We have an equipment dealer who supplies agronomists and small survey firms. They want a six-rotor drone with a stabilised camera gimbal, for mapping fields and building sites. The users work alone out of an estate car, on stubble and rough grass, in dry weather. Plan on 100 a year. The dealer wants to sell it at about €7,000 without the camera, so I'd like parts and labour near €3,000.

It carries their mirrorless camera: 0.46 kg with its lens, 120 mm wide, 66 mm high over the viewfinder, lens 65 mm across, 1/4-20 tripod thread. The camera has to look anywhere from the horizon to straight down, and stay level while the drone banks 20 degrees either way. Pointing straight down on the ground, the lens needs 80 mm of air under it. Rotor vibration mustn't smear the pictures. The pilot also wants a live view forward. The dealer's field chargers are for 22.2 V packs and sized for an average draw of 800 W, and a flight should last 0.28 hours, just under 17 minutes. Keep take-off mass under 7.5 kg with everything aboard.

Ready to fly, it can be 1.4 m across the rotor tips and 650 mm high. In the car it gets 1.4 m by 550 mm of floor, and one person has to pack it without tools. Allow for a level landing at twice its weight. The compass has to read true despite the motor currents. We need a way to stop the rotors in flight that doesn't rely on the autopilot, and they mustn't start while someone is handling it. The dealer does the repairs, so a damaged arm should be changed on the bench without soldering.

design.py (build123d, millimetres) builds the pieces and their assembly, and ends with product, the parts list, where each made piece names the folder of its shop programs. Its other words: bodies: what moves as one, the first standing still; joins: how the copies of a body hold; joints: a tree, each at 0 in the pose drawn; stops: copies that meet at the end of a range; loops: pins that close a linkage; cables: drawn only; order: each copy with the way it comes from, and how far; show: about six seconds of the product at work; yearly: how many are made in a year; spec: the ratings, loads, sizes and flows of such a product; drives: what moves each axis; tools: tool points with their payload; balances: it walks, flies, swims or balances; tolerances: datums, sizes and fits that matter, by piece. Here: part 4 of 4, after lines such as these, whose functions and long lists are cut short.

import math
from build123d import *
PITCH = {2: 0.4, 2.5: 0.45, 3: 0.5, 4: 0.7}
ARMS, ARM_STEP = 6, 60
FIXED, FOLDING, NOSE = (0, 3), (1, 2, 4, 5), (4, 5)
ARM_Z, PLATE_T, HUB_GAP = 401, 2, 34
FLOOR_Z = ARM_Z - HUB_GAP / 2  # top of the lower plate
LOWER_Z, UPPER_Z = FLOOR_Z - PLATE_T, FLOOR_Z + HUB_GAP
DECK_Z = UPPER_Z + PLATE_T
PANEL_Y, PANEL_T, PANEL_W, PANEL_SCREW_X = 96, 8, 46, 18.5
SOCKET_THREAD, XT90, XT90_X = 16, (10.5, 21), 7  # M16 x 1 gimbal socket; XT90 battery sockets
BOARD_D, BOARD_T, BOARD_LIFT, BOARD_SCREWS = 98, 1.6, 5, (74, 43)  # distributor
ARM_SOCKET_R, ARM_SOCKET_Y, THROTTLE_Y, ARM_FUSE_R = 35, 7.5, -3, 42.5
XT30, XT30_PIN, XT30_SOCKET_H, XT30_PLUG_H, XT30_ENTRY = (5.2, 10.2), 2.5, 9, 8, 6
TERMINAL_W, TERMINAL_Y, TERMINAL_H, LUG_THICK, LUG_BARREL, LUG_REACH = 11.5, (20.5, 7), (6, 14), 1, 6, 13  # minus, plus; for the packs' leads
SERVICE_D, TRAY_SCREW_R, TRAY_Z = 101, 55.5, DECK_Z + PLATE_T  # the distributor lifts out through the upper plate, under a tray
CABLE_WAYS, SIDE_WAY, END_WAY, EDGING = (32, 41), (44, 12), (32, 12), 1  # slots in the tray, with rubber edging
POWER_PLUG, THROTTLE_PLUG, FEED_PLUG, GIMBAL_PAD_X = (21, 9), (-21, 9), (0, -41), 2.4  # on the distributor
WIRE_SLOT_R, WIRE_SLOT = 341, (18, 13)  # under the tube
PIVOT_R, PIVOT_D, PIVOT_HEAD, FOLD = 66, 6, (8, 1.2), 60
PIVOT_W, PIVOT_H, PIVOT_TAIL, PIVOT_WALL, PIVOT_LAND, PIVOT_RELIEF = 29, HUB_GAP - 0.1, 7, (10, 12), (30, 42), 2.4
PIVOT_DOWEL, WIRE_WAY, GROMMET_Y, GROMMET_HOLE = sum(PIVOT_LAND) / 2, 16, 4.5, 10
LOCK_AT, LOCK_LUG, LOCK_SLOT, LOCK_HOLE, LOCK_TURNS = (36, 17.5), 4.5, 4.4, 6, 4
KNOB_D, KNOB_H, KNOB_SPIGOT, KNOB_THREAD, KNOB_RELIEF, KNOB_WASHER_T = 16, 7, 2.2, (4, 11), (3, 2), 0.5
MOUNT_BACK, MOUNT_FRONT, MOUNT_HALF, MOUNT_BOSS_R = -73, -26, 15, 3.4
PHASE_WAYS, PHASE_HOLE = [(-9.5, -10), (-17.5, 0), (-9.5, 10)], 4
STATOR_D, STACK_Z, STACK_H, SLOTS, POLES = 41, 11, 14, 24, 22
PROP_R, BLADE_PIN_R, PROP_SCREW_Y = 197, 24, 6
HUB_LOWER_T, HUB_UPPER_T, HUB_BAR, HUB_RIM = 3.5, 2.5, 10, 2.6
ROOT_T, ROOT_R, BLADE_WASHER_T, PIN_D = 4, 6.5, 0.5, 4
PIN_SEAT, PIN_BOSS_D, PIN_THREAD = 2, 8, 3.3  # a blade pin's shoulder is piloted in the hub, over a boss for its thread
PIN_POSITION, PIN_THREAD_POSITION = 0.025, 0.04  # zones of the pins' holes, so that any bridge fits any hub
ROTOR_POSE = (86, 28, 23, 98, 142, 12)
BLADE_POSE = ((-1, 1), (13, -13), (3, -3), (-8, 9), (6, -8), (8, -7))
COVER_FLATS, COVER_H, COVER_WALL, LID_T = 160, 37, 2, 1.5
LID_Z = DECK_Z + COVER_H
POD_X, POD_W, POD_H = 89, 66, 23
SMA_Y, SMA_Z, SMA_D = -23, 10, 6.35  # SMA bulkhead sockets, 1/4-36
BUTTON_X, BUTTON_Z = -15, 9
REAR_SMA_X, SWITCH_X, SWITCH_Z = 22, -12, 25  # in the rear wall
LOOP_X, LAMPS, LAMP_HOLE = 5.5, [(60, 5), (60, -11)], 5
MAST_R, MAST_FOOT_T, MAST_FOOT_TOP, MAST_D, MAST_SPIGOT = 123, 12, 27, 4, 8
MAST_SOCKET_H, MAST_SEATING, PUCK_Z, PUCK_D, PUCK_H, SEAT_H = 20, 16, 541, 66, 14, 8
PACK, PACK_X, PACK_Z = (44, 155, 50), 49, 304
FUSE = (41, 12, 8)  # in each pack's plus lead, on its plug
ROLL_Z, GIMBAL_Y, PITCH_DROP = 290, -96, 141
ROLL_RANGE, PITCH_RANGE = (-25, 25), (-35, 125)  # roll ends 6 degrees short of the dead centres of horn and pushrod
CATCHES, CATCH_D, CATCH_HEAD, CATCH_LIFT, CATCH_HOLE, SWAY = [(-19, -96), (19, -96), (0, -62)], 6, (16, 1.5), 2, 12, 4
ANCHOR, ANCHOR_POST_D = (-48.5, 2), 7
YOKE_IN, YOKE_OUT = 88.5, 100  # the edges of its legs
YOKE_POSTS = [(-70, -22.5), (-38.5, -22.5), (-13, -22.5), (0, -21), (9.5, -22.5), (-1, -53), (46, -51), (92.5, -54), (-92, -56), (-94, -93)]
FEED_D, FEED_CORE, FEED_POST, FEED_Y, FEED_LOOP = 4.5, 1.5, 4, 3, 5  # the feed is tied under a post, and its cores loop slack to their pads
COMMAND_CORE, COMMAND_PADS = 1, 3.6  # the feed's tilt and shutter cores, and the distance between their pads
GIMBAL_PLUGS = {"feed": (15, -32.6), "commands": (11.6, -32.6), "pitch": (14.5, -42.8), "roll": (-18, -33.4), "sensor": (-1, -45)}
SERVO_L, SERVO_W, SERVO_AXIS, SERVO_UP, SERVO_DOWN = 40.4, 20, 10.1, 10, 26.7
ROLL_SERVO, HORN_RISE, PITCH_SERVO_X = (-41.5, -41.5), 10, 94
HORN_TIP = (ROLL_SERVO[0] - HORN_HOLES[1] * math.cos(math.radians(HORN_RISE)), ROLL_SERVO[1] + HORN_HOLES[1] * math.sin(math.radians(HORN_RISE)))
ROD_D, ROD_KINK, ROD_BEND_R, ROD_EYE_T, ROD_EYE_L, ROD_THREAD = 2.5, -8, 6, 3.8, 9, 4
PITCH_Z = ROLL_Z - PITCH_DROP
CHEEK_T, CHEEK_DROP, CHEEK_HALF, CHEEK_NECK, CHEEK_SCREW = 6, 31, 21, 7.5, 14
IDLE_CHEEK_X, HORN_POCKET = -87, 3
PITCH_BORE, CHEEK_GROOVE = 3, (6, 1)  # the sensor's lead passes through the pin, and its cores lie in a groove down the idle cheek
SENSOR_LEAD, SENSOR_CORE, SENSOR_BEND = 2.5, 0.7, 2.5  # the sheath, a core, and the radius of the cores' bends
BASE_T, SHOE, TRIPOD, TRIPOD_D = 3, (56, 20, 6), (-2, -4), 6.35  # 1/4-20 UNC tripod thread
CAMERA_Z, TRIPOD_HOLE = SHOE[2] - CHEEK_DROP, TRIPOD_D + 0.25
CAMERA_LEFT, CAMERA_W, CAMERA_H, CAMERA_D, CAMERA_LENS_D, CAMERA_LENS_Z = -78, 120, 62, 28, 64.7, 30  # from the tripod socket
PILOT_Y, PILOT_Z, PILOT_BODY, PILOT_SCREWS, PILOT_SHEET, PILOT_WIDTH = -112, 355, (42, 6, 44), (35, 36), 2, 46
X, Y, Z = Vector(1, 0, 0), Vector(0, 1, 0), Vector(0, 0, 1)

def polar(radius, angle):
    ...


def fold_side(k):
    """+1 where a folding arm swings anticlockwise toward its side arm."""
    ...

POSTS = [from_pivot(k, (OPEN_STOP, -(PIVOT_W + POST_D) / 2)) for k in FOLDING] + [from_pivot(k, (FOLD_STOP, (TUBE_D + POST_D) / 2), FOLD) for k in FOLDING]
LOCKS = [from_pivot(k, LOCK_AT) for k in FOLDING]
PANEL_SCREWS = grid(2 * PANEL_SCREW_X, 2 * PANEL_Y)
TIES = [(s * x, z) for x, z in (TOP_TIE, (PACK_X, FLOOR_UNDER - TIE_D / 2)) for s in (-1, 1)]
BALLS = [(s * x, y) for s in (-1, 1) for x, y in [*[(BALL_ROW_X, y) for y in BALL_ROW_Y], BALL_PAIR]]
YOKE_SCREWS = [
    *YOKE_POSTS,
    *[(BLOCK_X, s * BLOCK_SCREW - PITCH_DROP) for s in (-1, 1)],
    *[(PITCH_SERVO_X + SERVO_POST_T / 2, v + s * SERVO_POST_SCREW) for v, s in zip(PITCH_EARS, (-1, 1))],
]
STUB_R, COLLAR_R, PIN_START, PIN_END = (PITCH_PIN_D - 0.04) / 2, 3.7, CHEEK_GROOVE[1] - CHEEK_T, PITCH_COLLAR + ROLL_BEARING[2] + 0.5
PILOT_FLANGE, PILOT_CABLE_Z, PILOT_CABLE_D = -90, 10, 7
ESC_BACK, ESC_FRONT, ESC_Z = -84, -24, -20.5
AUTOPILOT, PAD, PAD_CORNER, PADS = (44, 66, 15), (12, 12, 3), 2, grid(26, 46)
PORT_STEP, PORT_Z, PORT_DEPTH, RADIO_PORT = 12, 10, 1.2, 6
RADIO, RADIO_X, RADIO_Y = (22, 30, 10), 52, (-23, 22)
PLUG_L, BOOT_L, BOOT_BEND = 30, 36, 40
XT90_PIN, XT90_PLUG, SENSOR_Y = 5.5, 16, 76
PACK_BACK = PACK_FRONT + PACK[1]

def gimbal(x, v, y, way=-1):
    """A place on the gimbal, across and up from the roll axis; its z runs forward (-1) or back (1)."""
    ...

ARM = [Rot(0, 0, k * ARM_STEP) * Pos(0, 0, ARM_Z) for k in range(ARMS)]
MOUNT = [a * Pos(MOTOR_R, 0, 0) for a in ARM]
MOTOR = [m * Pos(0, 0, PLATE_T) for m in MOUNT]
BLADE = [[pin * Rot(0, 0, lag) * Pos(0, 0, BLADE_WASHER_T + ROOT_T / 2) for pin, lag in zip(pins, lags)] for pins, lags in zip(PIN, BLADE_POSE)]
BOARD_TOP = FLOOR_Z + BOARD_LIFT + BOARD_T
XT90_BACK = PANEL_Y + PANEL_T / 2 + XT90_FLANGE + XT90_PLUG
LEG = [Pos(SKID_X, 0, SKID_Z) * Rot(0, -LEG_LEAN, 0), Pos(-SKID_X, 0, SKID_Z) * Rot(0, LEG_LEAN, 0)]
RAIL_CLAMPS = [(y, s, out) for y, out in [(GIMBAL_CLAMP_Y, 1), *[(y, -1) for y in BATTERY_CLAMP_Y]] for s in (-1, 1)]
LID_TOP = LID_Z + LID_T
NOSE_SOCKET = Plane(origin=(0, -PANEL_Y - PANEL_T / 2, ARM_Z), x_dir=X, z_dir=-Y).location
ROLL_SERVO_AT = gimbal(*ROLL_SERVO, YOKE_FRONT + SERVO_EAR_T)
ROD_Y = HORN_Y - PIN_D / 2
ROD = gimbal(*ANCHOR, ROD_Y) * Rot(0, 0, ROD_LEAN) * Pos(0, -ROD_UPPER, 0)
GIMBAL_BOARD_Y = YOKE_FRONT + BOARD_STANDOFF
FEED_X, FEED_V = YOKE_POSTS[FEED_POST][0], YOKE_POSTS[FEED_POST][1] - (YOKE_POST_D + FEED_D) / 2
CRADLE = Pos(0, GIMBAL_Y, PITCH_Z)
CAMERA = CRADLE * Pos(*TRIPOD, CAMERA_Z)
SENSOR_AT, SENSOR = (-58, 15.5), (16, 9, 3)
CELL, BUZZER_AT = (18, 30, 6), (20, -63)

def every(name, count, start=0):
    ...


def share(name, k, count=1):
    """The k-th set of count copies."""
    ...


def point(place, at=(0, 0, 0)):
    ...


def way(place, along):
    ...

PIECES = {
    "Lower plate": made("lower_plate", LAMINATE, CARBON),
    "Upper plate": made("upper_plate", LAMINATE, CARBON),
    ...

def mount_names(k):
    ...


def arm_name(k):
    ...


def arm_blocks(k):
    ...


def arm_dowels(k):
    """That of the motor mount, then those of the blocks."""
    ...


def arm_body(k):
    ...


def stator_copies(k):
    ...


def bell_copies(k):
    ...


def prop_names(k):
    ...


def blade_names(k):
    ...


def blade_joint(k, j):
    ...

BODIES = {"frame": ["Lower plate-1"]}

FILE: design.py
for n, k in enumerate(FOLDING):
    BODIES[arm_body(k)] = [
        arm_name(k), f"Pivot block-{n + 1}", f"Pivot grommet-{n + 1}", *arm_dowels(k), f"Arm edging-{k + 1}", *mount_names(k), *share("Mount cap screw", k, 4),
        f"Motor plate-{k + 1}", *share("Motor plate screw", k, 4), *share("Motor screw", k, 4), f"Speed controller-{k + 1}", *stator_copies(k),
    ]
    BODIES[f"lock {k + 1}"] = [f"Lock knob-{n + 1}", f"Lock spring washer-{n + 1}"]
for k in range(ARMS):
    BODIES[f"rotor {k + 1}"] = [*bell_copies(k), *prop_names(k), *share("Prop screw", k, 2), *share("Blade pin", k, 2), *share("Blade washer", k, 4), *share("Blade wave washer", k, 2)]
    BODIES |= {blade_joint(k, j): [name] for j, name in enumerate(blade_names(k))}
BODIES |= {
    "yoke": [
        "Front yoke plate-1", "Rear yoke plate-1", "Roll shaft-1", *every("Gimbal bearing inner", 2), "Gimbal bearing outer-3", *every("Yoke post", len(YOKE_POSTS)),
        *every("Yoke screw", 2 * len(YOKE_SCREWS)), "Yoke washer-1", "Cable tie-1", "Feed tie-1", *every("Servo case", 2), *every("Roll servo screw", 4), *every("Roll servo nut", 4), *every("Servo post", 2),
        *every("Pitch servo screw", 4), *every("Servo eyelet", 8), *every("Gimbal board standoff", 2), "Gimbal board-1", *every("Gimbal board screw", 4), "Gimbal lamp-1", "Bearing block-1",
    ],
    "roll horn": ["Servo output-1", "Servo horn-1", "Spline screw-1", "Rod pin-2"],
    "pushrod": ["Pushrod-1", *every("Rod eye", 2)],
    "cradle": [
        "Cradle base-1", "Idle cheek-1", "Driven cheek-1", "Pitch pin-1", "Gimbal bearing inner-3", "Servo output-2", "Servo horn-2", "Spline screw-2", *every("Horn screw", 2),
        *every("Cradle screw", 4), "Inertial sensor-1", "Camera shoe-1", "Camera-1", "Camera lens-1", "Camera glass-1", "Camera screw-1",
    ],
}


def hinge(name, on, moves, at, axis, **more):
    return {"name": name, "type": "hinge", "on": on, "moves": moves, "at": list(at), "axis": list(axis), **more}


def lined_up(k):
    """The joint values that lay rotor k's blades along its arm."""
    return {f"rotor {k + 1}": (k * ARM_STEP - ROTOR_POSE[k] + 90) % 180 - 90, **{blade_joint(k, j): -BLADE_POSE[k][j] for j in (0, 1)}}


def side_arm(k):
    return (k + fold_side(k)) % ARMS


UNLOCKED = 360 * LOCK_TURNS
JOINTS = [
    *[
        hinge(
            f"fold {k + 1}", "frame", arm_body(k), point(ARM[k], (PIVOT_R, 0, 0)), fold_side(k) * Z, range=[0, FOLD], holds_by=[f"Lock knob-{n + 1}", "Lower plate-1"],
            after={f"lock {k + 1}": UNLOCKED} | lined_up(k) | lined_up(side_arm(k)),
        )
        for n, k in enumerate(FOLDING)
    ],
    *[
        {"name": f"lock {k + 1}", "type": "screw", "on": arm_body(k), "moves": f"lock {k + 1}", "at": [*LOCKS[n], FLOOR_Z], "axis": list(-Z), "pitch": PITCH[KNOB_THREAD[0]], "range": [0, UNLOCKED]}
        for n, k in enumerate(FOLDING)
    ],
    *[hinge(f"rotor {k + 1}", arm_body(k), f"rotor {k + 1}", point(MOTOR[k]), Z) for k in range(ARMS)],
    # Spinning pulls a blade straight; at rest its wave washer keeps it where it is.
    *[hinge(blade_joint(k, j), f"rotor {k + 1}", blade_joint(k, j), point(BLADE[k][j]), Z, range=[-90 - BLADE_POSE[k][j], 90 - BLADE_POSE[k][j]], holds_by="load") for k in range(ARMS) for j in (0, 1)],
    hinge("roll", "frame", "yoke", (0, GIMBAL_Y, ROLL_Z), -Y, range=list(ROLL_RANGE)),
    hinge("roll horn", "yoke", "roll horn", point(ROLL_SERVO_AT), -Y),
    hinge("pushrod", "roll horn", "pushrod", point(gimbal(*HORN_TIP, ROD_Y)), -Y),
    hinge("pitch", "yoke", "cradle", (0, GIMBAL_Y, PITCH_Z), X, range=list(PITCH_RANGE)),
]

# Motors: 0.030 N m/A at 320 rpm/V, 12 A steady and 22 A peak, 7100 rpm unloaded. A rotor gives 11 N in hover at 3700 rpm and 9 A, and 29 N at 6000 rpm and 22 A.
# Servos: 375 deg/s unloaded, and a third of stall torque in steady use. The roll linkage gears down 1.86 to 1 at level, and 3.3 to 1 at the worse end.
DRIVES = [
    *[{"joint": f"rotor {k + 1}", "by": [f"Motor stator-{k + 1}", f"Motor magnets-{k + 1}"], "rated": 0.35, "peak": 0.65, "speed": 7100 * 6} for k in range(ARMS)],
    {"joint": "roll", "by": ["Servo case-1", "Servo output-1"], "rated": 1.24, "peak": 3.7, "speed": 110},
    {"joint": "pitch", "by": ["Servo case-2", "Servo output-2"], "rated": 0.67, "peak": 2, "speed": 375},
]

RADIOS = ["Telemetry radio-1", "Control receiver-1", "Video transmitter-1", "Flight terminator-1"]
TRAY_EDGING = every("Side way edging", 2) + every("End way edging", 2)
LOWER_NUTS, BOARD_NUTS, UPPER_NUTS = every("Press nut", 8), every("Press nut", 4, 8), every("Press nut", 8, 12)
BOARD_PARTS = every("Arm socket", ARMS) + every("Minus terminal", 2) + every("Plus terminal", 2)
CAGE_FRAMES, CAGE_PLATES = ["Front battery frame-1", "Rear battery frame-1"], ["Battery deck-1", "Battery keel-1", *every("Battery floor", 2)]
# Every screw in a metal thread that has no lock nut or spring washer is set with medium threadlocker, for which joins have no word
JOINS = [
    *[[name, "Lower plate-1", "press"] for name in LOWER_NUTS + BOARD_NUTS],
    *[[name, "Upper plate-1", "press"] for name in UPPER_NUTS],
    *[[name, "Distributor-1", "solder"] for name in BOARD_PARTS],
    *[[f"Arm plug-{k + 1}", f"Arm socket-{k + 1}", "press"] for k in range(ARMS)],  # held by its sprung contacts
    *[[name, arm_name(k), "glue"] for k in range(ARMS) for name in arm_blocks(k)],
    *[[dowel, name, "press"] for k in range(ARMS) for dowel, name in zip(arm_dowels(k), [mount_names(k)[0], *arm_blocks(k)])],
    *[[f"Pivot grommet-{n}", f"Pivot block-{n}", "snap"] for n in range(1, 5)],
    *[[f"Arm edging-{k + 1}", arm_name(k), "snap"] for k in range(ARMS)],
    *[[name, "Avionics tray-1", "snap"] for name in TRAY_EDGING],
    *[[name, arm_name(k), "clamp"] for k in range(ARMS) for name in mount_names(k)],
    *[[f"Speed controller-{k + 1}", mount_names(k)[0], "glue"] for k in range(ARMS)],  # foam tape
    ["Gimbal plug-1", "Gimbal socket-1", "press"],  # it latches, and lets go when its sleeve is pulled
    *[[name, "Cover-1", "press"] for name in every("Lid insert", 8)],  # knurled, and melted in
    *[[name, "Lid-1", "snap"] for name in every("Lid grommet", 2)],
    *[[name, "Lid-1", "glue"] for name in every("Status lamp", 2)],
    *[[name, "Lid-1", "press"] for name in every("Hatch nut", 4)],
    *[[name, other, "glue"] for name in every("Foam pad", 4) for other in ("Avionics tray-1", "Autopilot-1")],
    *[[name, "Avionics tray-1", "glue"] for name in RADIOS],  # foam tape, as for the next two
    ["Terminator cell-1", "Flight terminator-1", "glue"],
    ["Buzzer-1", "Upper plate-1", "glue"],
    ["Mast foot-1", "Fixed arm-1", "clamp"],
    ["Mast-1", "Mast socket-1", "glue"],
    ["Puck seat-1", "Mast-1", "glue"],
    ["Satellite receiver-1", "Puck seat-1", "glue"],  # foam tape
    *[[f"{a}-{n}", f"{b}-{n}", how] for n in (1, 2) for a, b, how in (
        ("Leg", "Leg sleeve", "glue"), ("Leg", "Tee", "glue"), ("Skid", "Tee", "glue"), ("Front skid cap", "Skid", "press"), ("Rear skid cap", "Skid", "press"),
        ("Battery plug", "Battery socket", "press"),  # held by its sprung contacts
        ("Battery strap", "Battery", "tie"), ("Battery strap", "Battery floor", "tie"),  # closed by hook and loop
        ("Tail strap", "Battery", "tie"), ("Arm bush", "Fixed arm", "press"),
        ("Pack fuse", "Battery plug", "glue"),  # its lug is soldered to the plus pin, under one glue-lined sleeve
    )],
    *[[f"Leg plug-{n + 1}", f"Leg-{n // 2 + 1}", "glue"] for n in range(4)],
    *[[f"Rail ring-{n + 1}", other, how] for n in range(4) for other, how in ((f"Rail hanger-{n + 1}", "snap"), (f"Rail-{n // 2 + 1}", "press"))],
    *[[f"Rail clamp-{n + 1}", f"Rail-{n % 2 + 1}", "clamp"] for n in range(len(RAIL_CLAMPS))],
    *[[frame, other, "glue"] for frame in CAGE_FRAMES for other in CAGE_PLATES],
    *[[name, CAGE_FRAMES[0], "glue"] for name in every("Pack bumper", 2)],
    *[[name, CAGE_FRAMES[1], "tie"] for name in every("Tail strap", 2)],
    *[[name, other, "snap"] for name in every("Damper ball", len(BALLS)) for other in ("Damper top plate-1", "Damper bottom plate-1")],
    ["Gimbal bearing outer-1", "Front roll bracket-1", "glue"],
    ["Gimbal bearing outer-2", "Rear roll bracket-1", "glue"],
    ["Gimbal bearing outer-3", "Bearing block-1", "glue"],
    *[[name, "Roll shaft-1", "press"] for name in every("Gimbal bearing inner", 2)],
    ["Gimbal bearing inner-3", "Pitch pin-1", "press"],
    ["Roll shaft-1", "Front yoke plate-1", "glue"],
    ["Pitch pin-1", "Idle cheek-1", "glue"],
    ["Cable tie-1", "Front yoke plate-1", "tie"],
    ["Feed tie-1", f"Yoke post-{FEED_POST + 1}", "tie"],
    ["Gimbal lamp-1", "Gimbal board-1", "solder"],
    *[[f"Servo horn-{n}", f"Servo output-{n}", "press"] for n in (1, 2)],  # a spline, drawn home by its screw
    ["Camera glass-1", "Camera lens-1", "glue"],
    ["Pilot camera glass-1", "Pilot camera-1", "glue"],
    ["Current sensor-1", "Upper plate-1", "glue"],  # foam tape, as for the next
    ["Inertial sensor-1", "Cradle base-1", "glue"],
]


# ---------------------------------------------------------------- order of assembly

def step(names, origin=None, travel=20):
    names = [names] if isinstance(names, str) else list(names)
    return {"put": names} if origin is None else {"put": names, "from": [round(v, 4) for v in origin], "travel": travel}


def group(name, steps, origin, travel):
    return [{"group": name, "steps": steps}, step(f"@{name}", origin, travel)]


def arm_steps(k):
    """A whole arm is built aside, and slides in between the plates of the closed hub."""
    out, (mount, cap), (mount_dowel, *dowels) = Vector(way(ARM[k], X)), mount_names(k), arm_dowels(k)
    motor = [step(stator_copies(k) + bell_copies(k)), step(f"Motor plate-{k + 1}", -Z), step(share("Motor screw", k, 4), -Z)]
    if k in FIXED:
        n = FIXED.index(k)
        mast = [step("Mast foot-1", -out, 80), step("Mast pinch screw-1", Y)] * (k == 0)
        root = [*mast, *[step(name, -out, 60) for name in arm_blocks(k)[::-1]], step(f"Arm bush-{n + 1}", -out)]
        way_in = [70 * out]
        fasten = [step(every("Upper hub screw", 4, len(POSTS + PANEL_SCREWS) + 4 * n), Z), step(f"Leg bracket-{n + 1}", -Z), step(share("Leg bracket screw", n, 4), -Z)]
    else:
        n = FOLDING.index(k) + 1
        root = group(f"pivot block {n}", [step(f"Pivot block-{n}"), step(f"Pivot grommet-{n}", out, 35)], -out, 40)
        way_in = [Vector(way(ARM[k], fold_side(k) * 18 * Y)), 80 * out]  # sideways past the nuts in the plates
        fasten = [
            step(f"Pivot pin-{n}", Z, 45), step(f"Pivot washer-{n}", -Z), step(f"Pivot screw-{n}", -Z),
            *group(f"knob {n}", [step(f"Lock knob-{n}"), step(f"Lock spring washer-{n}", Z)], -Z, 20),
        ]
    arm = [
        step(arm_name(k)), step(f"Arm edging-{k + 1}", -Z), *root, step(dowels, -Z), *group(f"mount {k + 1}", [step(mount), step(mount_dowel, -Z)], -Z, 30),
        step(cap, Z, 30), step(share("Mount cap screw", k, 4), Z), *group(f"motor {k + 1}", motor, Z, 30), step(share("Motor plate screw", k, 4), Z, 40), step(f"Speed controller-{k + 1}", -Z),
    ]
    return [{"group": f"arm {k + 1}", "steps": arm}, {"put": [f"@arm {k + 1}"], "path": [[round(v, 3) for v in move] for move in way_in]}, *fasten]


def prop_steps(k):
    hub, bridge = prop_names(k)
    washers = share("Blade washer", k, 4)
    return [
        step(hub, Z), step(washers[::2], Z), step(blade_names(k), Z), step(washers[1::2], Z), step(share("Blade wave washer", k, 2), Z), step(bridge, Z),
        step(share("Prop screw", k, 2), Z), step(share("Blade pin", k, 2), Z),
    ]


def leg_steps(n):
    down = Vector(way(LEG[n], -Z))
    bolts, nuts = share("Cross bolt", n, 2), share("Cross nut", n, 2)
    return [
        *group(f"leg {n + 1}", [
            step(f"Tee-{n + 1}"), step(f"Skid-{n + 1}", -Y, 260), step(f"Skid bolt-{n + 1}", way(LEG[n], -X), 30), step(f"Skid nut-{n + 1}", way(LEG[n], X)),
            step(f"Front skid cap-{n + 1}", -Y, 50), step(f"Rear skid cap-{n + 1}", Y, 50),
            *group(f"plugged leg {n + 1}", [step(f"Leg-{n + 1}"), step(f"Leg plug-{2 * n + 1}", down, 40), step(f"Leg plug-{2 * n + 2}", -down, 40)], -down, 40),
            step(f"Leg sleeve-{n + 1}", -down, 60), step(bolts, -Y, 40), step(nuts, Y),
        ], down, 50),
        step(share("Leg washer", 2 * n, 2), -Y), step(share("Leg bolt", n, 2), -Y, 40), step(share("Leg washer", 2 * n + 1, 2), Y), step(share("Leg nut", n, 2), Y),
    ]


def rail_steps(n):
    def hanger(m):
        return group(f"hanger {m}", [step(f"Rail hanger-{m}"), step(f"Rail ring-{m}", Y)], Y, 200)

    def clamp(m):
        return step(f"Rail clamp-{2 * m + n + 1}", Y, 220)

    return [
        *group(f"rail {n + 1}", [step(f"Rail-{n + 1}"), clamp(0), *hanger(2 * n + 1), clamp(1), clamp(2), *hanger(2 * n + 2)], -Z, 40),
        step(share("Hanger screw", n, 4), -Z, 30),
    ]


def flanged(n):
    return [f"Gimbal bearing outer-{n}", f"Gimbal bearing inner-{n}"]


def servo(n):
    return [f"Servo case-{n}", f"Servo output-{n}"]


CRADLE_STEPS = [
    step("Cradle base-1"),
    *group("idle side", [
        step("Idle cheek-1"), step("Pitch pin-1", -X),
        *group("pitch bearing", [step("Bearing block-1"), step(flanged(3), X)], -X, 20),
    ], Z, 20),
    *group("driven side", [
        step(servo(2)), step(every("Servo eyelet", 4, 4), -X), step(every("Servo post", 2), X, 40), step(every("Pitch servo screw", 4), -X), step("Servo horn-2", -X), step("Spline screw-2", -X),
        step("Driven cheek-1", -X), step(every("Horn screw", 2), -X),
    ], Z, 20),
    step(every("Cradle screw", 4), -Z), step("Inertial sensor-1", Z),
]
YOKE_STEPS = [
    step("Front yoke plate-1"), *group("roll servo", [step(servo(1)), step(every("Servo eyelet", 4), Y)], Y, 40),
    step(every("Roll servo screw", 4), -Y), step(every("Roll servo nut", 4), Y), step("Servo horn-1", -Y), step("Spline screw-1", -Y),
    step(every("Gimbal board standoff", 2), Y), step(every("Gimbal board screw", 2), -Y),
    *group("gimbal board", [step("Gimbal board-1"), step("Gimbal lamp-1", -Y)], Y, 20), step(every("Gimbal board screw", 2, 2), Y),
    step("Roll shaft-1", Y), step(every("Yoke post", len(YOKE_POSTS)), Y), *group("cradle", CRADLE_STEPS, Y, 70),
    step("Yoke washer-1", -Y), step(every("Yoke screw", len(YOKE_SCREWS)), -Y), {"put": ["Feed tie-1"], "in_place": "wound"},
    step("Rear yoke plate-1", Y, 40), step(every("Yoke screw", len(YOKE_SCREWS), len(YOKE_SCREWS)), Y),
    {"put": ["Cable tie-1"], "in_place": "wound"},
]
GIMBAL_STEPS = [
    *YOKE_STEPS,
    *group("front bracket", [
        step("Front roll bracket-1"), step(flanged(1), Y), step("Anchor post-1", -Y), step("Anchor screw-1", Y), step("Head block-1", Y), step(every("Bracket screw", 4), -Y),
    ], -Y, 50),
    *group("rear bracket", [step("Rear roll bracket-1"), step(flanged(2), -Y)], Y, 20), step(every("Bracket screw", 4, 4), Y),
    *group("pushrod", [step("Pushrod-1"), step("Rod eye-1", way(ROD, Y)), step("Rod eye-2", way(ROD, (*polar(1, 270 - ROD_KINK), 0)))], -Y, 20), step(every("Rod pin", 2), -Y),
    *group("dampers", [
        step("Damper bottom plate-1"), step(every("Damper ball", len(BALLS)), Z), step("Damper top plate-1", Z),
        step(every("Catch pin", len(CATCHES)), Z), step(every("Catch screw", len(CATCHES)), -Z),
    ], Z, 20),
    step(every("Head screw", 2), Z, 30),
]
COVER_STEPS = [
    step("Cover-1"), step(every("Lid insert", 8), Z), step("Arming button-1", Y), step("Button nut-1", -Y), step("Terminator switch-1", -Y), step("Button nut-2", Y),
    *[s for n, out in enumerate((X, -X, Y, Y), 1) for s in ({"put": [f"Antenna socket-{n}"], "path": [list(-20 * out)]}, step(f"Panel nut-{n}", out))],
]
CAGE_STEPS = [
    step(CAGE_FRAMES[0]), step(every("Pack bumper", 2), Y),
    *[s for n in range(1, len(TIES) + 1) for s in (step(f"Cage tie-{n}", Y), step(f"Cage screw-{n}", -Y))],
    step(CAGE_PLATES[1:], Y, 140), step(CAGE_PLATES[0], Y), step(CAGE_FRAMES[1], Y), step(every("Cage screw", len(TIES), len(TIES)), Y),
]
ORDER = [
    step("Lower plate-1"), step(LOWER_NUTS, Z), step(BOARD_NUTS, -Z), step(every("Distributor standoff", 4), Z),
    *group("distributor", [step("Distributor-1"), step(BOARD_PARTS, Z)], Z, 20), step(every("Distributor screw", 4), Z),
    *[s for n in range(1, len(POSTS) + 1) for s in (step(f"Hub post-{n}", Z), step(f"Lower hub screw-{n}", -Z))],
    *group("tail panel", [step("Tail panel-1"), step(every("Battery socket", 2), Y, 30), step(every("Socket screw", 4), Y)], Z, 20), step(every("Lower hub screw", 2, len(POSTS)), -Z),
    *group("nose panel", [step("Nose panel-1"), step("Gimbal socket-1", -Y)], Z, 20),
    *group("pilot camera", [step("Pilot camera bracket-1"), step(["Pilot camera-1", "Pilot camera glass-1"], -Y), step(every("Pilot camera screw", 4), -Y)], -Z, 20),
    step(every("Pilot bracket screw", 2), -Z),
    *group("upper plate", [step("Upper plate-1"), step(UPPER_NUTS, -Z), step("Current sensor-1", -Z)], Z, 40), step(every("Upper hub screw", len(POSTS + PANEL_SCREWS)), Z),
    *[s for pole in (0, 1) for s in (step(share("Ring lug", pole, 2), Z, 30), step(share("Terminal screw", pole, 2), Z, 30))],
    *[s for k in FIXED + FOLDING for s in arm_steps(k)], step(every("Arm plug", ARMS), Z, 30),
    *leg_steps(0), *leg_steps(1), *rail_steps(0), *rail_steps(1),
    *group("battery cage", CAGE_STEPS, -Z, 80), step(every("Rail clamp screw", 8, 4), -Z),
    *group("gimbal", GIMBAL_STEPS, -Z, 80), step(every("Rail clamp screw", 4), -Z),
    *group("tray", [step("Avionics tray-1"), step(TRAY_EDGING, Z), step(every("Foam pad", 4), Z), step("Autopilot-1", Z), step(RADIOS, Z), step("Terminator cell-1", Z)], Z, 30),
    step(every("Tray screw", 4), Z, 30), step("Buzzer-1", Z),
    *group("cover", COVER_STEPS, Z, 50), step(every("Cover screw", 4), Z, 45),
    *group("lid", [step("Lid-1"), step(every("Hatch nut", 4), -Z), step(every("Lid grommet", 2), Z), step(every("Status lamp", 2), Z), step("Hatch-1", Z), step(every("Hatch screw", 4), Z)], Z, 20),
    step(every("Lid screw", 8), Z),
    *group("mast", [step("Mast socket-1"), step("Mast-1", Z), step("Puck seat-1", Z), step("Satellite receiver-1", Z)], Z, 20), step("Mast set screw-1", Y),
    *[{"put": [name], "path": [[s * 8, 0, 0], [s * 500, -290, 0]]} for name, s in (("Telemetry antenna-1", 1), ("Video antenna-1", -1))],
    step(every("Receiver antenna", 2), Y), step("Gimbal plug-1", -Y),
    *[s for k in range(ARMS) for s in prop_steps(k)],
    step("Camera shoe-1", -Y, 40), step(["Camera-1", "Camera lens-1", "Camera glass-1"], -Y, 80), step("Camera screw-1", -Z),
    step(every("Battery", 2), Y, 170), {"put": every("Battery strap", 2) + every("Tail strap", 2), "in_place": "wound"},
    *[s for n in (1, 2) for s in group(f"pack plug {n}", [step(f"Battery plug-{n}"), step(f"Pack fuse-{n}", Y)], Y, 20)],
]


# ---------------------------------------------------------------- cables

def run(body, *stops, on=Pos()):
    """Stops are x, y, z and the direction there."""
    return [[body, point(on, stop[:3]), way(on, Vector(stop[3]).normalized())] for stop in stops]


def cable(d, through, finish="black rubber"):
    return {"d": d, "finish": finish, "through": through}


def hub_lead(d, *stops, finish="black rubber"):
    return cable(d, run("frame", *stops), finish)


RED_WIRE, WHITE_WIRE = "red rubber", "white rubber"


def pair(across, *stops):
    """A red and a black core, side by side."""
    return [cable(1.1, run("frame", *stops, on=Pos(s * 0.6 * across)), finish) for s, finish in ((1, RED_WIRE), (-1, "black rubber"))]


def arm_cables(k):
    """The leads arch up from their plugs, and pass the pivot on the inside of the fold, so that folding only slackens them."""
    s, board, arch = fold_side(k), BOARD_TOP - ARM_Z, 9
    plug, inward = board + XT30_SOCKET_H + XT30_PLUG_H, GROMMET_Y * (k in FIXED)

    def to_controller(pad, start, beside, gate, lift, spread):
        free = run(
            "frame", (ARM_SOCKET_R, s * pad, start, Z), *[(ARM_SOCKET_R, s * pad, plug, Z)] * (start < plug), (ARM_SOCKET_R + arch, s * (pad + beside - inward) / 2, plug + arch, X),
            (PIVOT_R - 10, s * (beside - inward), 4.5 + lift, (1, 0, -0.5)), on=ARM[k],
        )
        return free + run(
            arm_body(k), (PIVOT_R + sum(PIVOT_WALL) / 2, s * (GROMMET_Y + gate - inward), lift, X), (WIRE_SLOT_R - 80, s * spread, lift, X), (WIRE_SLOT_R - 14, s * spread, 0, X),
            (WIRE_SLOT_R + 3, s * spread, -MOUNT_HALF, (0.1, 0, -1)), on=ARM[k],
        )

    def phase(x, y):
        return run(arm_body(k), (ESC_FRONT, y, ESC_Z, X), (x, y, ESC_Z + x - ESC_FRONT, Z), (x, y, PLATE_T + STACK_Z - 2.6, Z), on=MOUNT[k])

    return [
        cable(3, to_controller(ARM_SOCKET_Y - XT30_PIN, plug, 6.5, -1.55, 0, -3.2), RED_WIRE), cable(3, to_controller(ARM_SOCKET_Y + XT30_PIN, plug, 10, 1.55, 0, 3.2)),
        cable(1.6, to_controller(THROTTLE_Y, board, 7, 0, 2.4, 0), WHITE_WIRE), *[cable(2, phase(*p), RED_WIRE) for p in PHASE_WAYS],
    ]


def battery_cables(s):
    """From the pack to its plug, and on from the socket, level, to the ring lugs."""
    socket, x, tab = PANEL_Y - PANEL_T / 2 - 8, s * XT90_X, PACK_Z + 42
    minus, plus = ARM_Z - XT90_PIN, ARM_Z + XT90_PIN
    return [
        hub_lead(5, (s * (PACK_X + 8), PACK_BACK, tab, Y), (s * 42, 168, 362, (-0.6 * s, 0.5, 0.7)), (s * 16, 180, 392, (-0.5 * s, -0.1, 1)), (x, XT90_BACK + FUSE[0], plus, -Y), finish=RED_WIRE),
        hub_lead(5, (s * (PACK_X - 8), PACK_BACK, tab, Y), (s * 24, 150, 371, (-0.6 * s, 0, 1)), (x, XT90_BACK, minus, -Y)),
        *[
            hub_lead(5, (x, socket, z, -Y), (x, SENSOR_Y - 6, z, -Y), (x, y + LUG_REACH, BOARD_TOP + height + LUG_BARREL / 2, -Y), finish=finish)
            for z, y, height, finish in zip((minus, plus), TERMINAL_Y, TERMINAL_H, ("black rubber", RED_WIRE))
        ],
    ]


PILOT_PORT_Z, RADIO_PORT_Z = TRAY_Z + PAD[2] + PORT_Z, TRAY_Z + RADIO_PORT
SIDE_PORT, END_PORT, RADIO_FACE = AUTOPILOT[0] / 2 - PORT_DEPTH, AUTOPILOT[1] / 2 - PORT_DEPTH, RADIO_X - RADIO[0] / 2 + PORT_DEPTH
(WAY_X, WAY_Y), RADIO_BACK = CABLE_WAYS, RADIO_Y[1] + RADIO[1] / 2


def side_port(s, n, direction):
    return s * SIDE_PORT, n * PORT_STEP, PILOT_PORT_Z, direction


def end_port(s, n):
    return n * PORT_STEP, s * END_PORT, PILOT_PORT_Z, s * Y


def radio_port(s, row, n, direction):
    return s * RADIO_FACE, RADIO_Y[row] + n * RADIO_PORT, RADIO_PORT_Z, direction


CELL_TOP, SWITCH_BACK = TRAY_Z + RADIO[2] + 3, COVER_FLATS / 2 - COVER_WALL - 11
AVIONIC_CABLES = [
    hub_lead(2.5, side_port(1, 0, X), (WAY_X, 0, TRAY_Z + 3, -Z), (*POWER_PLUG, BOARD_TOP, -Z)),
    *[hub_lead(1.6, side_port(s, -2, s * X), radio_port(s, 0, -1, s * X)) for s in (-1, 1)],
    *[hub_lead(2, side_port(s, 2, s * X), radio_port(s, 1, 1, s * X)) for s in (-1, 1)],
    hub_lead(2.5, radio_port(-1, 1, -1, X), (-WAY_X, RADIO_Y[1] - RADIO_PORT, TRAY_Z - 3, -Z), (*THROTTLE_PLUG, BOARD_TOP, -Z), finish=WHITE_WIRE),
    hub_lead(1.1, (-RADIO_X - 5, RADIO_BACK, CELL_TOP, Y), (-RADIO_X - 5, RADIO_BACK + 6, CELL_TOP - 5, -Z), (-RADIO_X - 5, RADIO_BACK, TRAY_Z + 3, -Y)),
    *[
        hub_lead(1.1, (-RADIO_X, RADIO_BACK, z, Y), (-32, 52, DECK_Z + SWITCH_Z + n - 4, (1, 0.3, 0.3)), (SWITCH_X, SWITCH_BACK, DECK_Z + SWITCH_Z + n, Y), finish=RED_WIRE)
        for z, n in ((CELL_TOP, 1.5), (TRAY_Z + 7, -1.5))
    ],
    *[
        hub_lead(1.8, (s * REAR_SMA_X, COVER_FLATS / 2 - COVER_WALL - 1.5, DECK_Z + SMA_Z, -Y), (s * (RADIO_X - 6), RADIO_BACK, RADIO_PORT_Z, -Y))
        for s in (-1, 1)
    ],
    hub_lead(
        2, radio_port(-1, 0, 1, X), (-WAY_X, RADIO_Y[0] + RADIO_PORT, TRAY_Z - 3, -Z), (-16, -20, ARM_Z + 8, (1, -0.4, -0.1)), (-8, -38, ARM_Z + 6, (0, -1, -0.2)),
        (-5, -62, FLOOR_Z + 9, (0.1, -1, -0.8)), (0, -98, PILOT_Z + PILOT_CABLE_Z, -Y), (0, PILOT_Y, PILOT_Z + PILOT_CABLE_Z, -Y),
    ),
    hub_lead(1.6, end_port(1, 1), (PORT_STEP, WAY_Y, TRAY_Z + 2, -Z), (10, 54, UPPER_Z - 4, Y), (10, SENSOR_Y - 4, UPPER_Z - 4, Y)),
    *pair(X, end_port(-1, 1), (BUZZER_AT[0], BUZZER_AT[1] + 6, DECK_Z + 5, -Y)),
    *pair(X, end_port(-1, -1), (BUTTON_X, COVER_WALL + 11 - COVER_FLATS / 2, DECK_Z + BUTTON_Z, -Y)),
    hub_lead(1.6, end_port(-1, 0), (0, -WAY_Y, TRAY_Z + 2, -Z), (0, -54, ARM_Z + 13, (0, -1, -0.2)), (0, 13 - PANEL_Y - PANEL_T / 2, ARM_Z + 4, -Y), finish=WHITE_WIRE),
    *[
        hub_lead(2, (x, FEED_PLUG[1], BOARD_TOP, Z), (x, FEED_PLUG[1], BOARD_TOP + 14, Z), (x, FEED_PLUG[1] - 7, BOARD_TOP + 21, -Y), (x, 13 - PANEL_Y - PANEL_T / 2, ARM_Z - 2, -Y), finish=finish)
        for x, finish in ((GIMBAL_PAD_X, RED_WIRE), (-GIMBAL_PAD_X, "black rubber"))
    ],
    *[core for (x, y), s in zip(LAMPS, (1, -1)) for core in pair(Y, (x, y, LID_TOP - 7, -Z), (44, y / 2 - 6, PILOT_PORT_Z + 4, (-1, -0.3, -0.3)), (SIDE_PORT, s * 1.3 - PORT_STEP, PILOT_PORT_Z, -X))],
    *[hub_lead(1.8, (s * (POD_X - COVER_WALL - 1.5), SMA_Y, DECK_Z + SMA_Z, -s * X), (s * (RADIO_X + RADIO[0] / 2), RADIO_Y[0], RADIO_PORT_Z, -s * X)) for s in (-1, 1)],
]
MAST_CABLE = hub_lead(
    3.5, (MAST_R - 19, 0, PUCK_Z, (0.4, 0.1, -1)), (MAST_R - 1, 5, 504, (0.55, 0.12, -1)), (MAST_R + 24, 12, 452, (0.25, 0.15, -1)), (MAST_R + 22, 20, 422, (-0.5, 0.4, -1)),
    (MAST_R - 8, 29, ARM_Z + 7, -X), (62, 29, ARM_Z + 5, -X), (44, 21, ARM_Z + 6, (-1, -0.65, 0.2)), (WAY_X + 1.5, 14, TRAY_Z + 1, (0, -0.15, 1)), side_port(1, 1, -X),
)
LID_LOOP = hub_lead(  # a cord to lift the lid by; the knots under its grommets aren't drawn
    2.5, (-LOOP_X, 0, LID_Z - 1.5, Z), (-LOOP_X - 0.3, 0, LID_TOP + 2.5, (-0.15, 0, 1)), (-13, 0, LID_TOP + 24, Z), (0, 0, LID_TOP + 35, X),
    (13, 0, LID_TOP + 24, -Z), (LOOP_X + 0.3, 0, LID_TOP + 2.5, (-0.15, 0, -1)), (LOOP_X, 0, LID_Z - 1.5, -Z),
)
BOOT = NOSE_SOCKET * Pos(0, 0, PLUG_L) * Rot(0, BOOT_BEND, 0)
YOKE_MIDDLE = Pos(0, GIMBAL_Y, ROLL_Z)


def gimbal_plug(name, direction):
    x, v = GIMBAL_PLUGS[name]
    return x, GIMBAL_BOARD_Y + BOARD_T - GIMBAL_Y, v, direction


def feed_core(side, name, rise, finish, d=FEED_CORE, loop=FEED_LOOP):
    """From the end of the feed's sheath, behind the tie, back to a pad."""
    x, y, (pad_x, pad_y, pad_v, down) = FEED_X - FEED_LOOP, FEED_Y + side * FEED_CORE, gimbal_plug(name, -Y)
    v = FEED_V - FEED_LOOP
    return cable(d, run("yoke", (x, y, v + loop, -X), (x - loop, y, v, -Z), (x, y, v - loop, X), (pad_x, pad_y, pad_v + rise, down), on=YOKE_MIDDLE), finish)


GROOVE_X, SENSOR_Z = IDLE_CHEEK_X + CHEEK_T - CHEEK_GROOVE[1] / 2, SENSOR[2] / 2 - CHEEK_DROP
SHEATH_END = (GROOVE_X - SENSOR_BEND, 0, 0, X)

GIMBAL_CABLES = [
    *[feed_core(-1, "commands", s * COMMAND_PADS / 2, WHITE_WIRE, COMMAND_CORE, FEED_LOOP - s * COMMAND_CORE / 2) for s in (-1, 1)],  # tilt and shutter
    feed_core(0, "feed", -GIMBAL_PAD_X, RED_WIRE), feed_core(1, "feed", GIMBAL_PAD_X, "black rubber"),
    cable(FEED_D, run("frame", (0, 0, BOOT_L, Z), on=BOOT) + run("frame", (42, -165, 381, (0.35, 0.25, -1)), (49, -138, 335, (0.1, 0.55, -1)))
          + run("yoke", (56, -13, -5, (0, 0.55, -1)), (40, 0, -27, (-1, 0.1, -0.25)), (FEED_X, FEED_Y, FEED_V, -X), (FEED_X - FEED_LOOP, FEED_Y, FEED_V, -X), on=YOKE_MIDDLE)),
    cable(2.5, run("yoke", gimbal_plug("roll", (-0.6, 1, -0.2)), (ROLL_SERVO[0] + SERVO_AXIS, 5, ROLL_SERVO[1] + 4, -X), on=YOKE_MIDDLE)),
    cable(2.5, run(
        "yoke", gimbal_plug("pitch", (1, 0.5, 0.3)), (46, 0, -36, X), (88, 0, -46.5, (1, 0, -0.2)), (98.5, 0, -57, -Z), (98.5, 0, -84, -Z),
        (113, 0, SERVO_L - SERVO_AXIS - PITCH_DROP, -Z), on=YOKE_MIDDLE,
    )),
    cable(SENSOR_LEAD, run(  # enters the cradle along the pitch axis; its sheath is bonded into the pin at the middle of the travel
        "yoke", gimbal_plug("sensor", (-1, 0.7, 0)), (-34, 2, -56.5, (-1, 0, -0.1)), (-76, 2, -57.5, (-1, 0, -0.1)), (-94, 2, -72, (-0.5, 0, -1)), (-98.5, 3, -93, -Z),
        (-100, 4, -108, (-0.4, 0, -1)), (-111, 1, -130, (0, -0.15, -1)), (-YOKE_OUT, 0, -PITCH_DROP, X), on=YOKE_MIDDLE,
    ) + run("cradle", (IDLE_CHEEK_X - PIN_END, 0, 0, X), SHEATH_END, on=CRADLE)),
    cable(SENSOR_CORE, run(  # its five cores go on side by side, bedded in neutral silicone in the groove
        "cradle", SHEATH_END, (GROOVE_X, 0, -SENSOR_BEND, -Z), (GROOVE_X, 0, SENSOR_Z + SENSOR_BEND, -Z), (GROOVE_X + SENSOR_BEND, 0, SENSOR_Z, X),
        (SENSOR_AT[0] - SENSOR[0] / 2, SENSOR_AT[1], SENSOR_Z, X), on=CRADLE,
    )),
    cable(1.6, run(  # to the camera's shutter
        "cradle", (SENSOR_AT[0] + SENSOR[0] / 2, SENSOR_AT[1], SENSOR_Z, X), (14, 18, 1.5 - CHEEK_DROP, X), (29, 20, CAMERA_Z + 3, Z),
        (29, TRIPOD[1] + CAMERA_D / 2, CAMERA_Z + 12, -Y), on=CRADLE,
    )),
]
CABLES = [*[c for k in range(ARMS) for c in arm_cables(k)], *battery_cables(-1), *battery_cables(1), *AVIONIC_CABLES, MAST_CABLE, LID_LOOP, *GIMBAL_CABLES]


def flying(turns, **gimbal_moves):
    """The rotors have made so many turns, neighbours against each other, with their blades pulled straight."""
    rotors = {f"rotor {k + 1}": (-1) ** k * 360 * turns for k in range(ARMS)}
    blades = {blade_joint(k, j): -BLADE_POSE[k][j] for k in range(ARMS) for j in (0, 1)}
    return rotors | blades | gimbal_moves


product = {
    "name": "Survey hexacopter with camera gimbal",
    "yearly": 100,
    "pieces": PIECES,
    "bodies": BODIES,
    "joins": JOINS,
    "joints": JOINTS,
    "drives": DRIVES,
    "loops": [{"between": ["pushrod", "frame"], "at": point(gimbal(*ANCHOR, ROD_Y)), "axis": list(-Y)}],
    "stops": [
        {"joint": f"fold {k + 1}", "at": at, "between": [name, f"Hub post-{post + 1}"]}
        for n, k in enumerate(FOLDING) for at, name, post in ((0, f"Pivot block-{n + 1}", n), (FOLD, arm_name(k), n + len(FOLDING)))
    ],
    "tools": [{"on": "Cradle base-1", "at": point(CAMERA, (0, 0, CAMERA_LENS_Z)), "payload_kg": 0.46}],
    "balances": True,
    "tolerances": {
        f"{colour} prop {plate}": {"features": [{"at": [s * BLADE_PIN_R, 0, z], "d": d, "position": zone} for z, d, zone in bores for s in (-1, 1)]}
        for colour in ("Red", "Dark") for plate, bores in (
            ("hub", [(HUB_LOWER_T - PIN_SEAT / 2, PIN_D, PIN_POSITION), (0, 3, PIN_THREAD_POSITION)]), ("bridge", [(HUB_UPPER_T / 2, PIN_D, PIN_POSITION)]),
        )
    },
    # Rails: 22.2 V from two packs in parallel, each through its 80 A fuse, an XT90 plug and 10 AWG leads, bolted to the distributor: 36 A in hover, 132 A peak.
    # The autopilot reads the packs' voltage and current, and lands before they are spent. Each converter on the distributor has a 3 A fuse.
    # 5 V, 3 A from the distributor: autopilot, radios, satellite receiver, pilot camera, lamps, buzzer. 6 V, 5 A from the distributor: gimbal.
    # 3.3 V, 20 mA from the gimbal board: its controller and the inertial sensor. 3.7 V from the terminator's own cell, through its switch: terminator.
    # Each rotor motor (22 A peak): three phase wires from its 40 A controller, which has a 14 AWG pair (XT30 plug, 30 A fuse) and a throttle lead (latching plug) through the arm.
    # Each servo (2.5 A stall, with its own potentiometer): a three-wire lead from the gimbal board, which the nose plug feeds.
    # Stop: the six throttle signals run from the autopilot through the terminator, which blocks them when it has no power. It checks its cell, and passes them
    # only from the pilot's release by radio until he cuts them again. The arming button also inhibits them on the ground.
    "cables": CABLES,
    "order": ORDER,
    "show": [
        {"move": flying(1), "seconds": 1},
        {"move": flying(3, pitch=45, roll=15), "seconds": 1.2, "steady": True},
        {"move": flying(5, pitch=105, roll=-15), "seconds": 1.4, "steady": True},
        {"move": flying(7, pitch=90, roll=0), "seconds": 1, "steady": True},
        {"move": flying(9, pitch=0, roll=0), "seconds": 1.4},
    ],
    "spec": {
        "grams": 6500, "volts": 22.2, "watts": 800, "run_hours": 0.28, "size": [None, None, PUCK_Z + PUCK_H],
        "loads": [{"on": "Motor plate-5", "newtons": 29, "way": list(Z), "at": point(MOTOR[4])}],  # a rotor's full thrust
    },
}
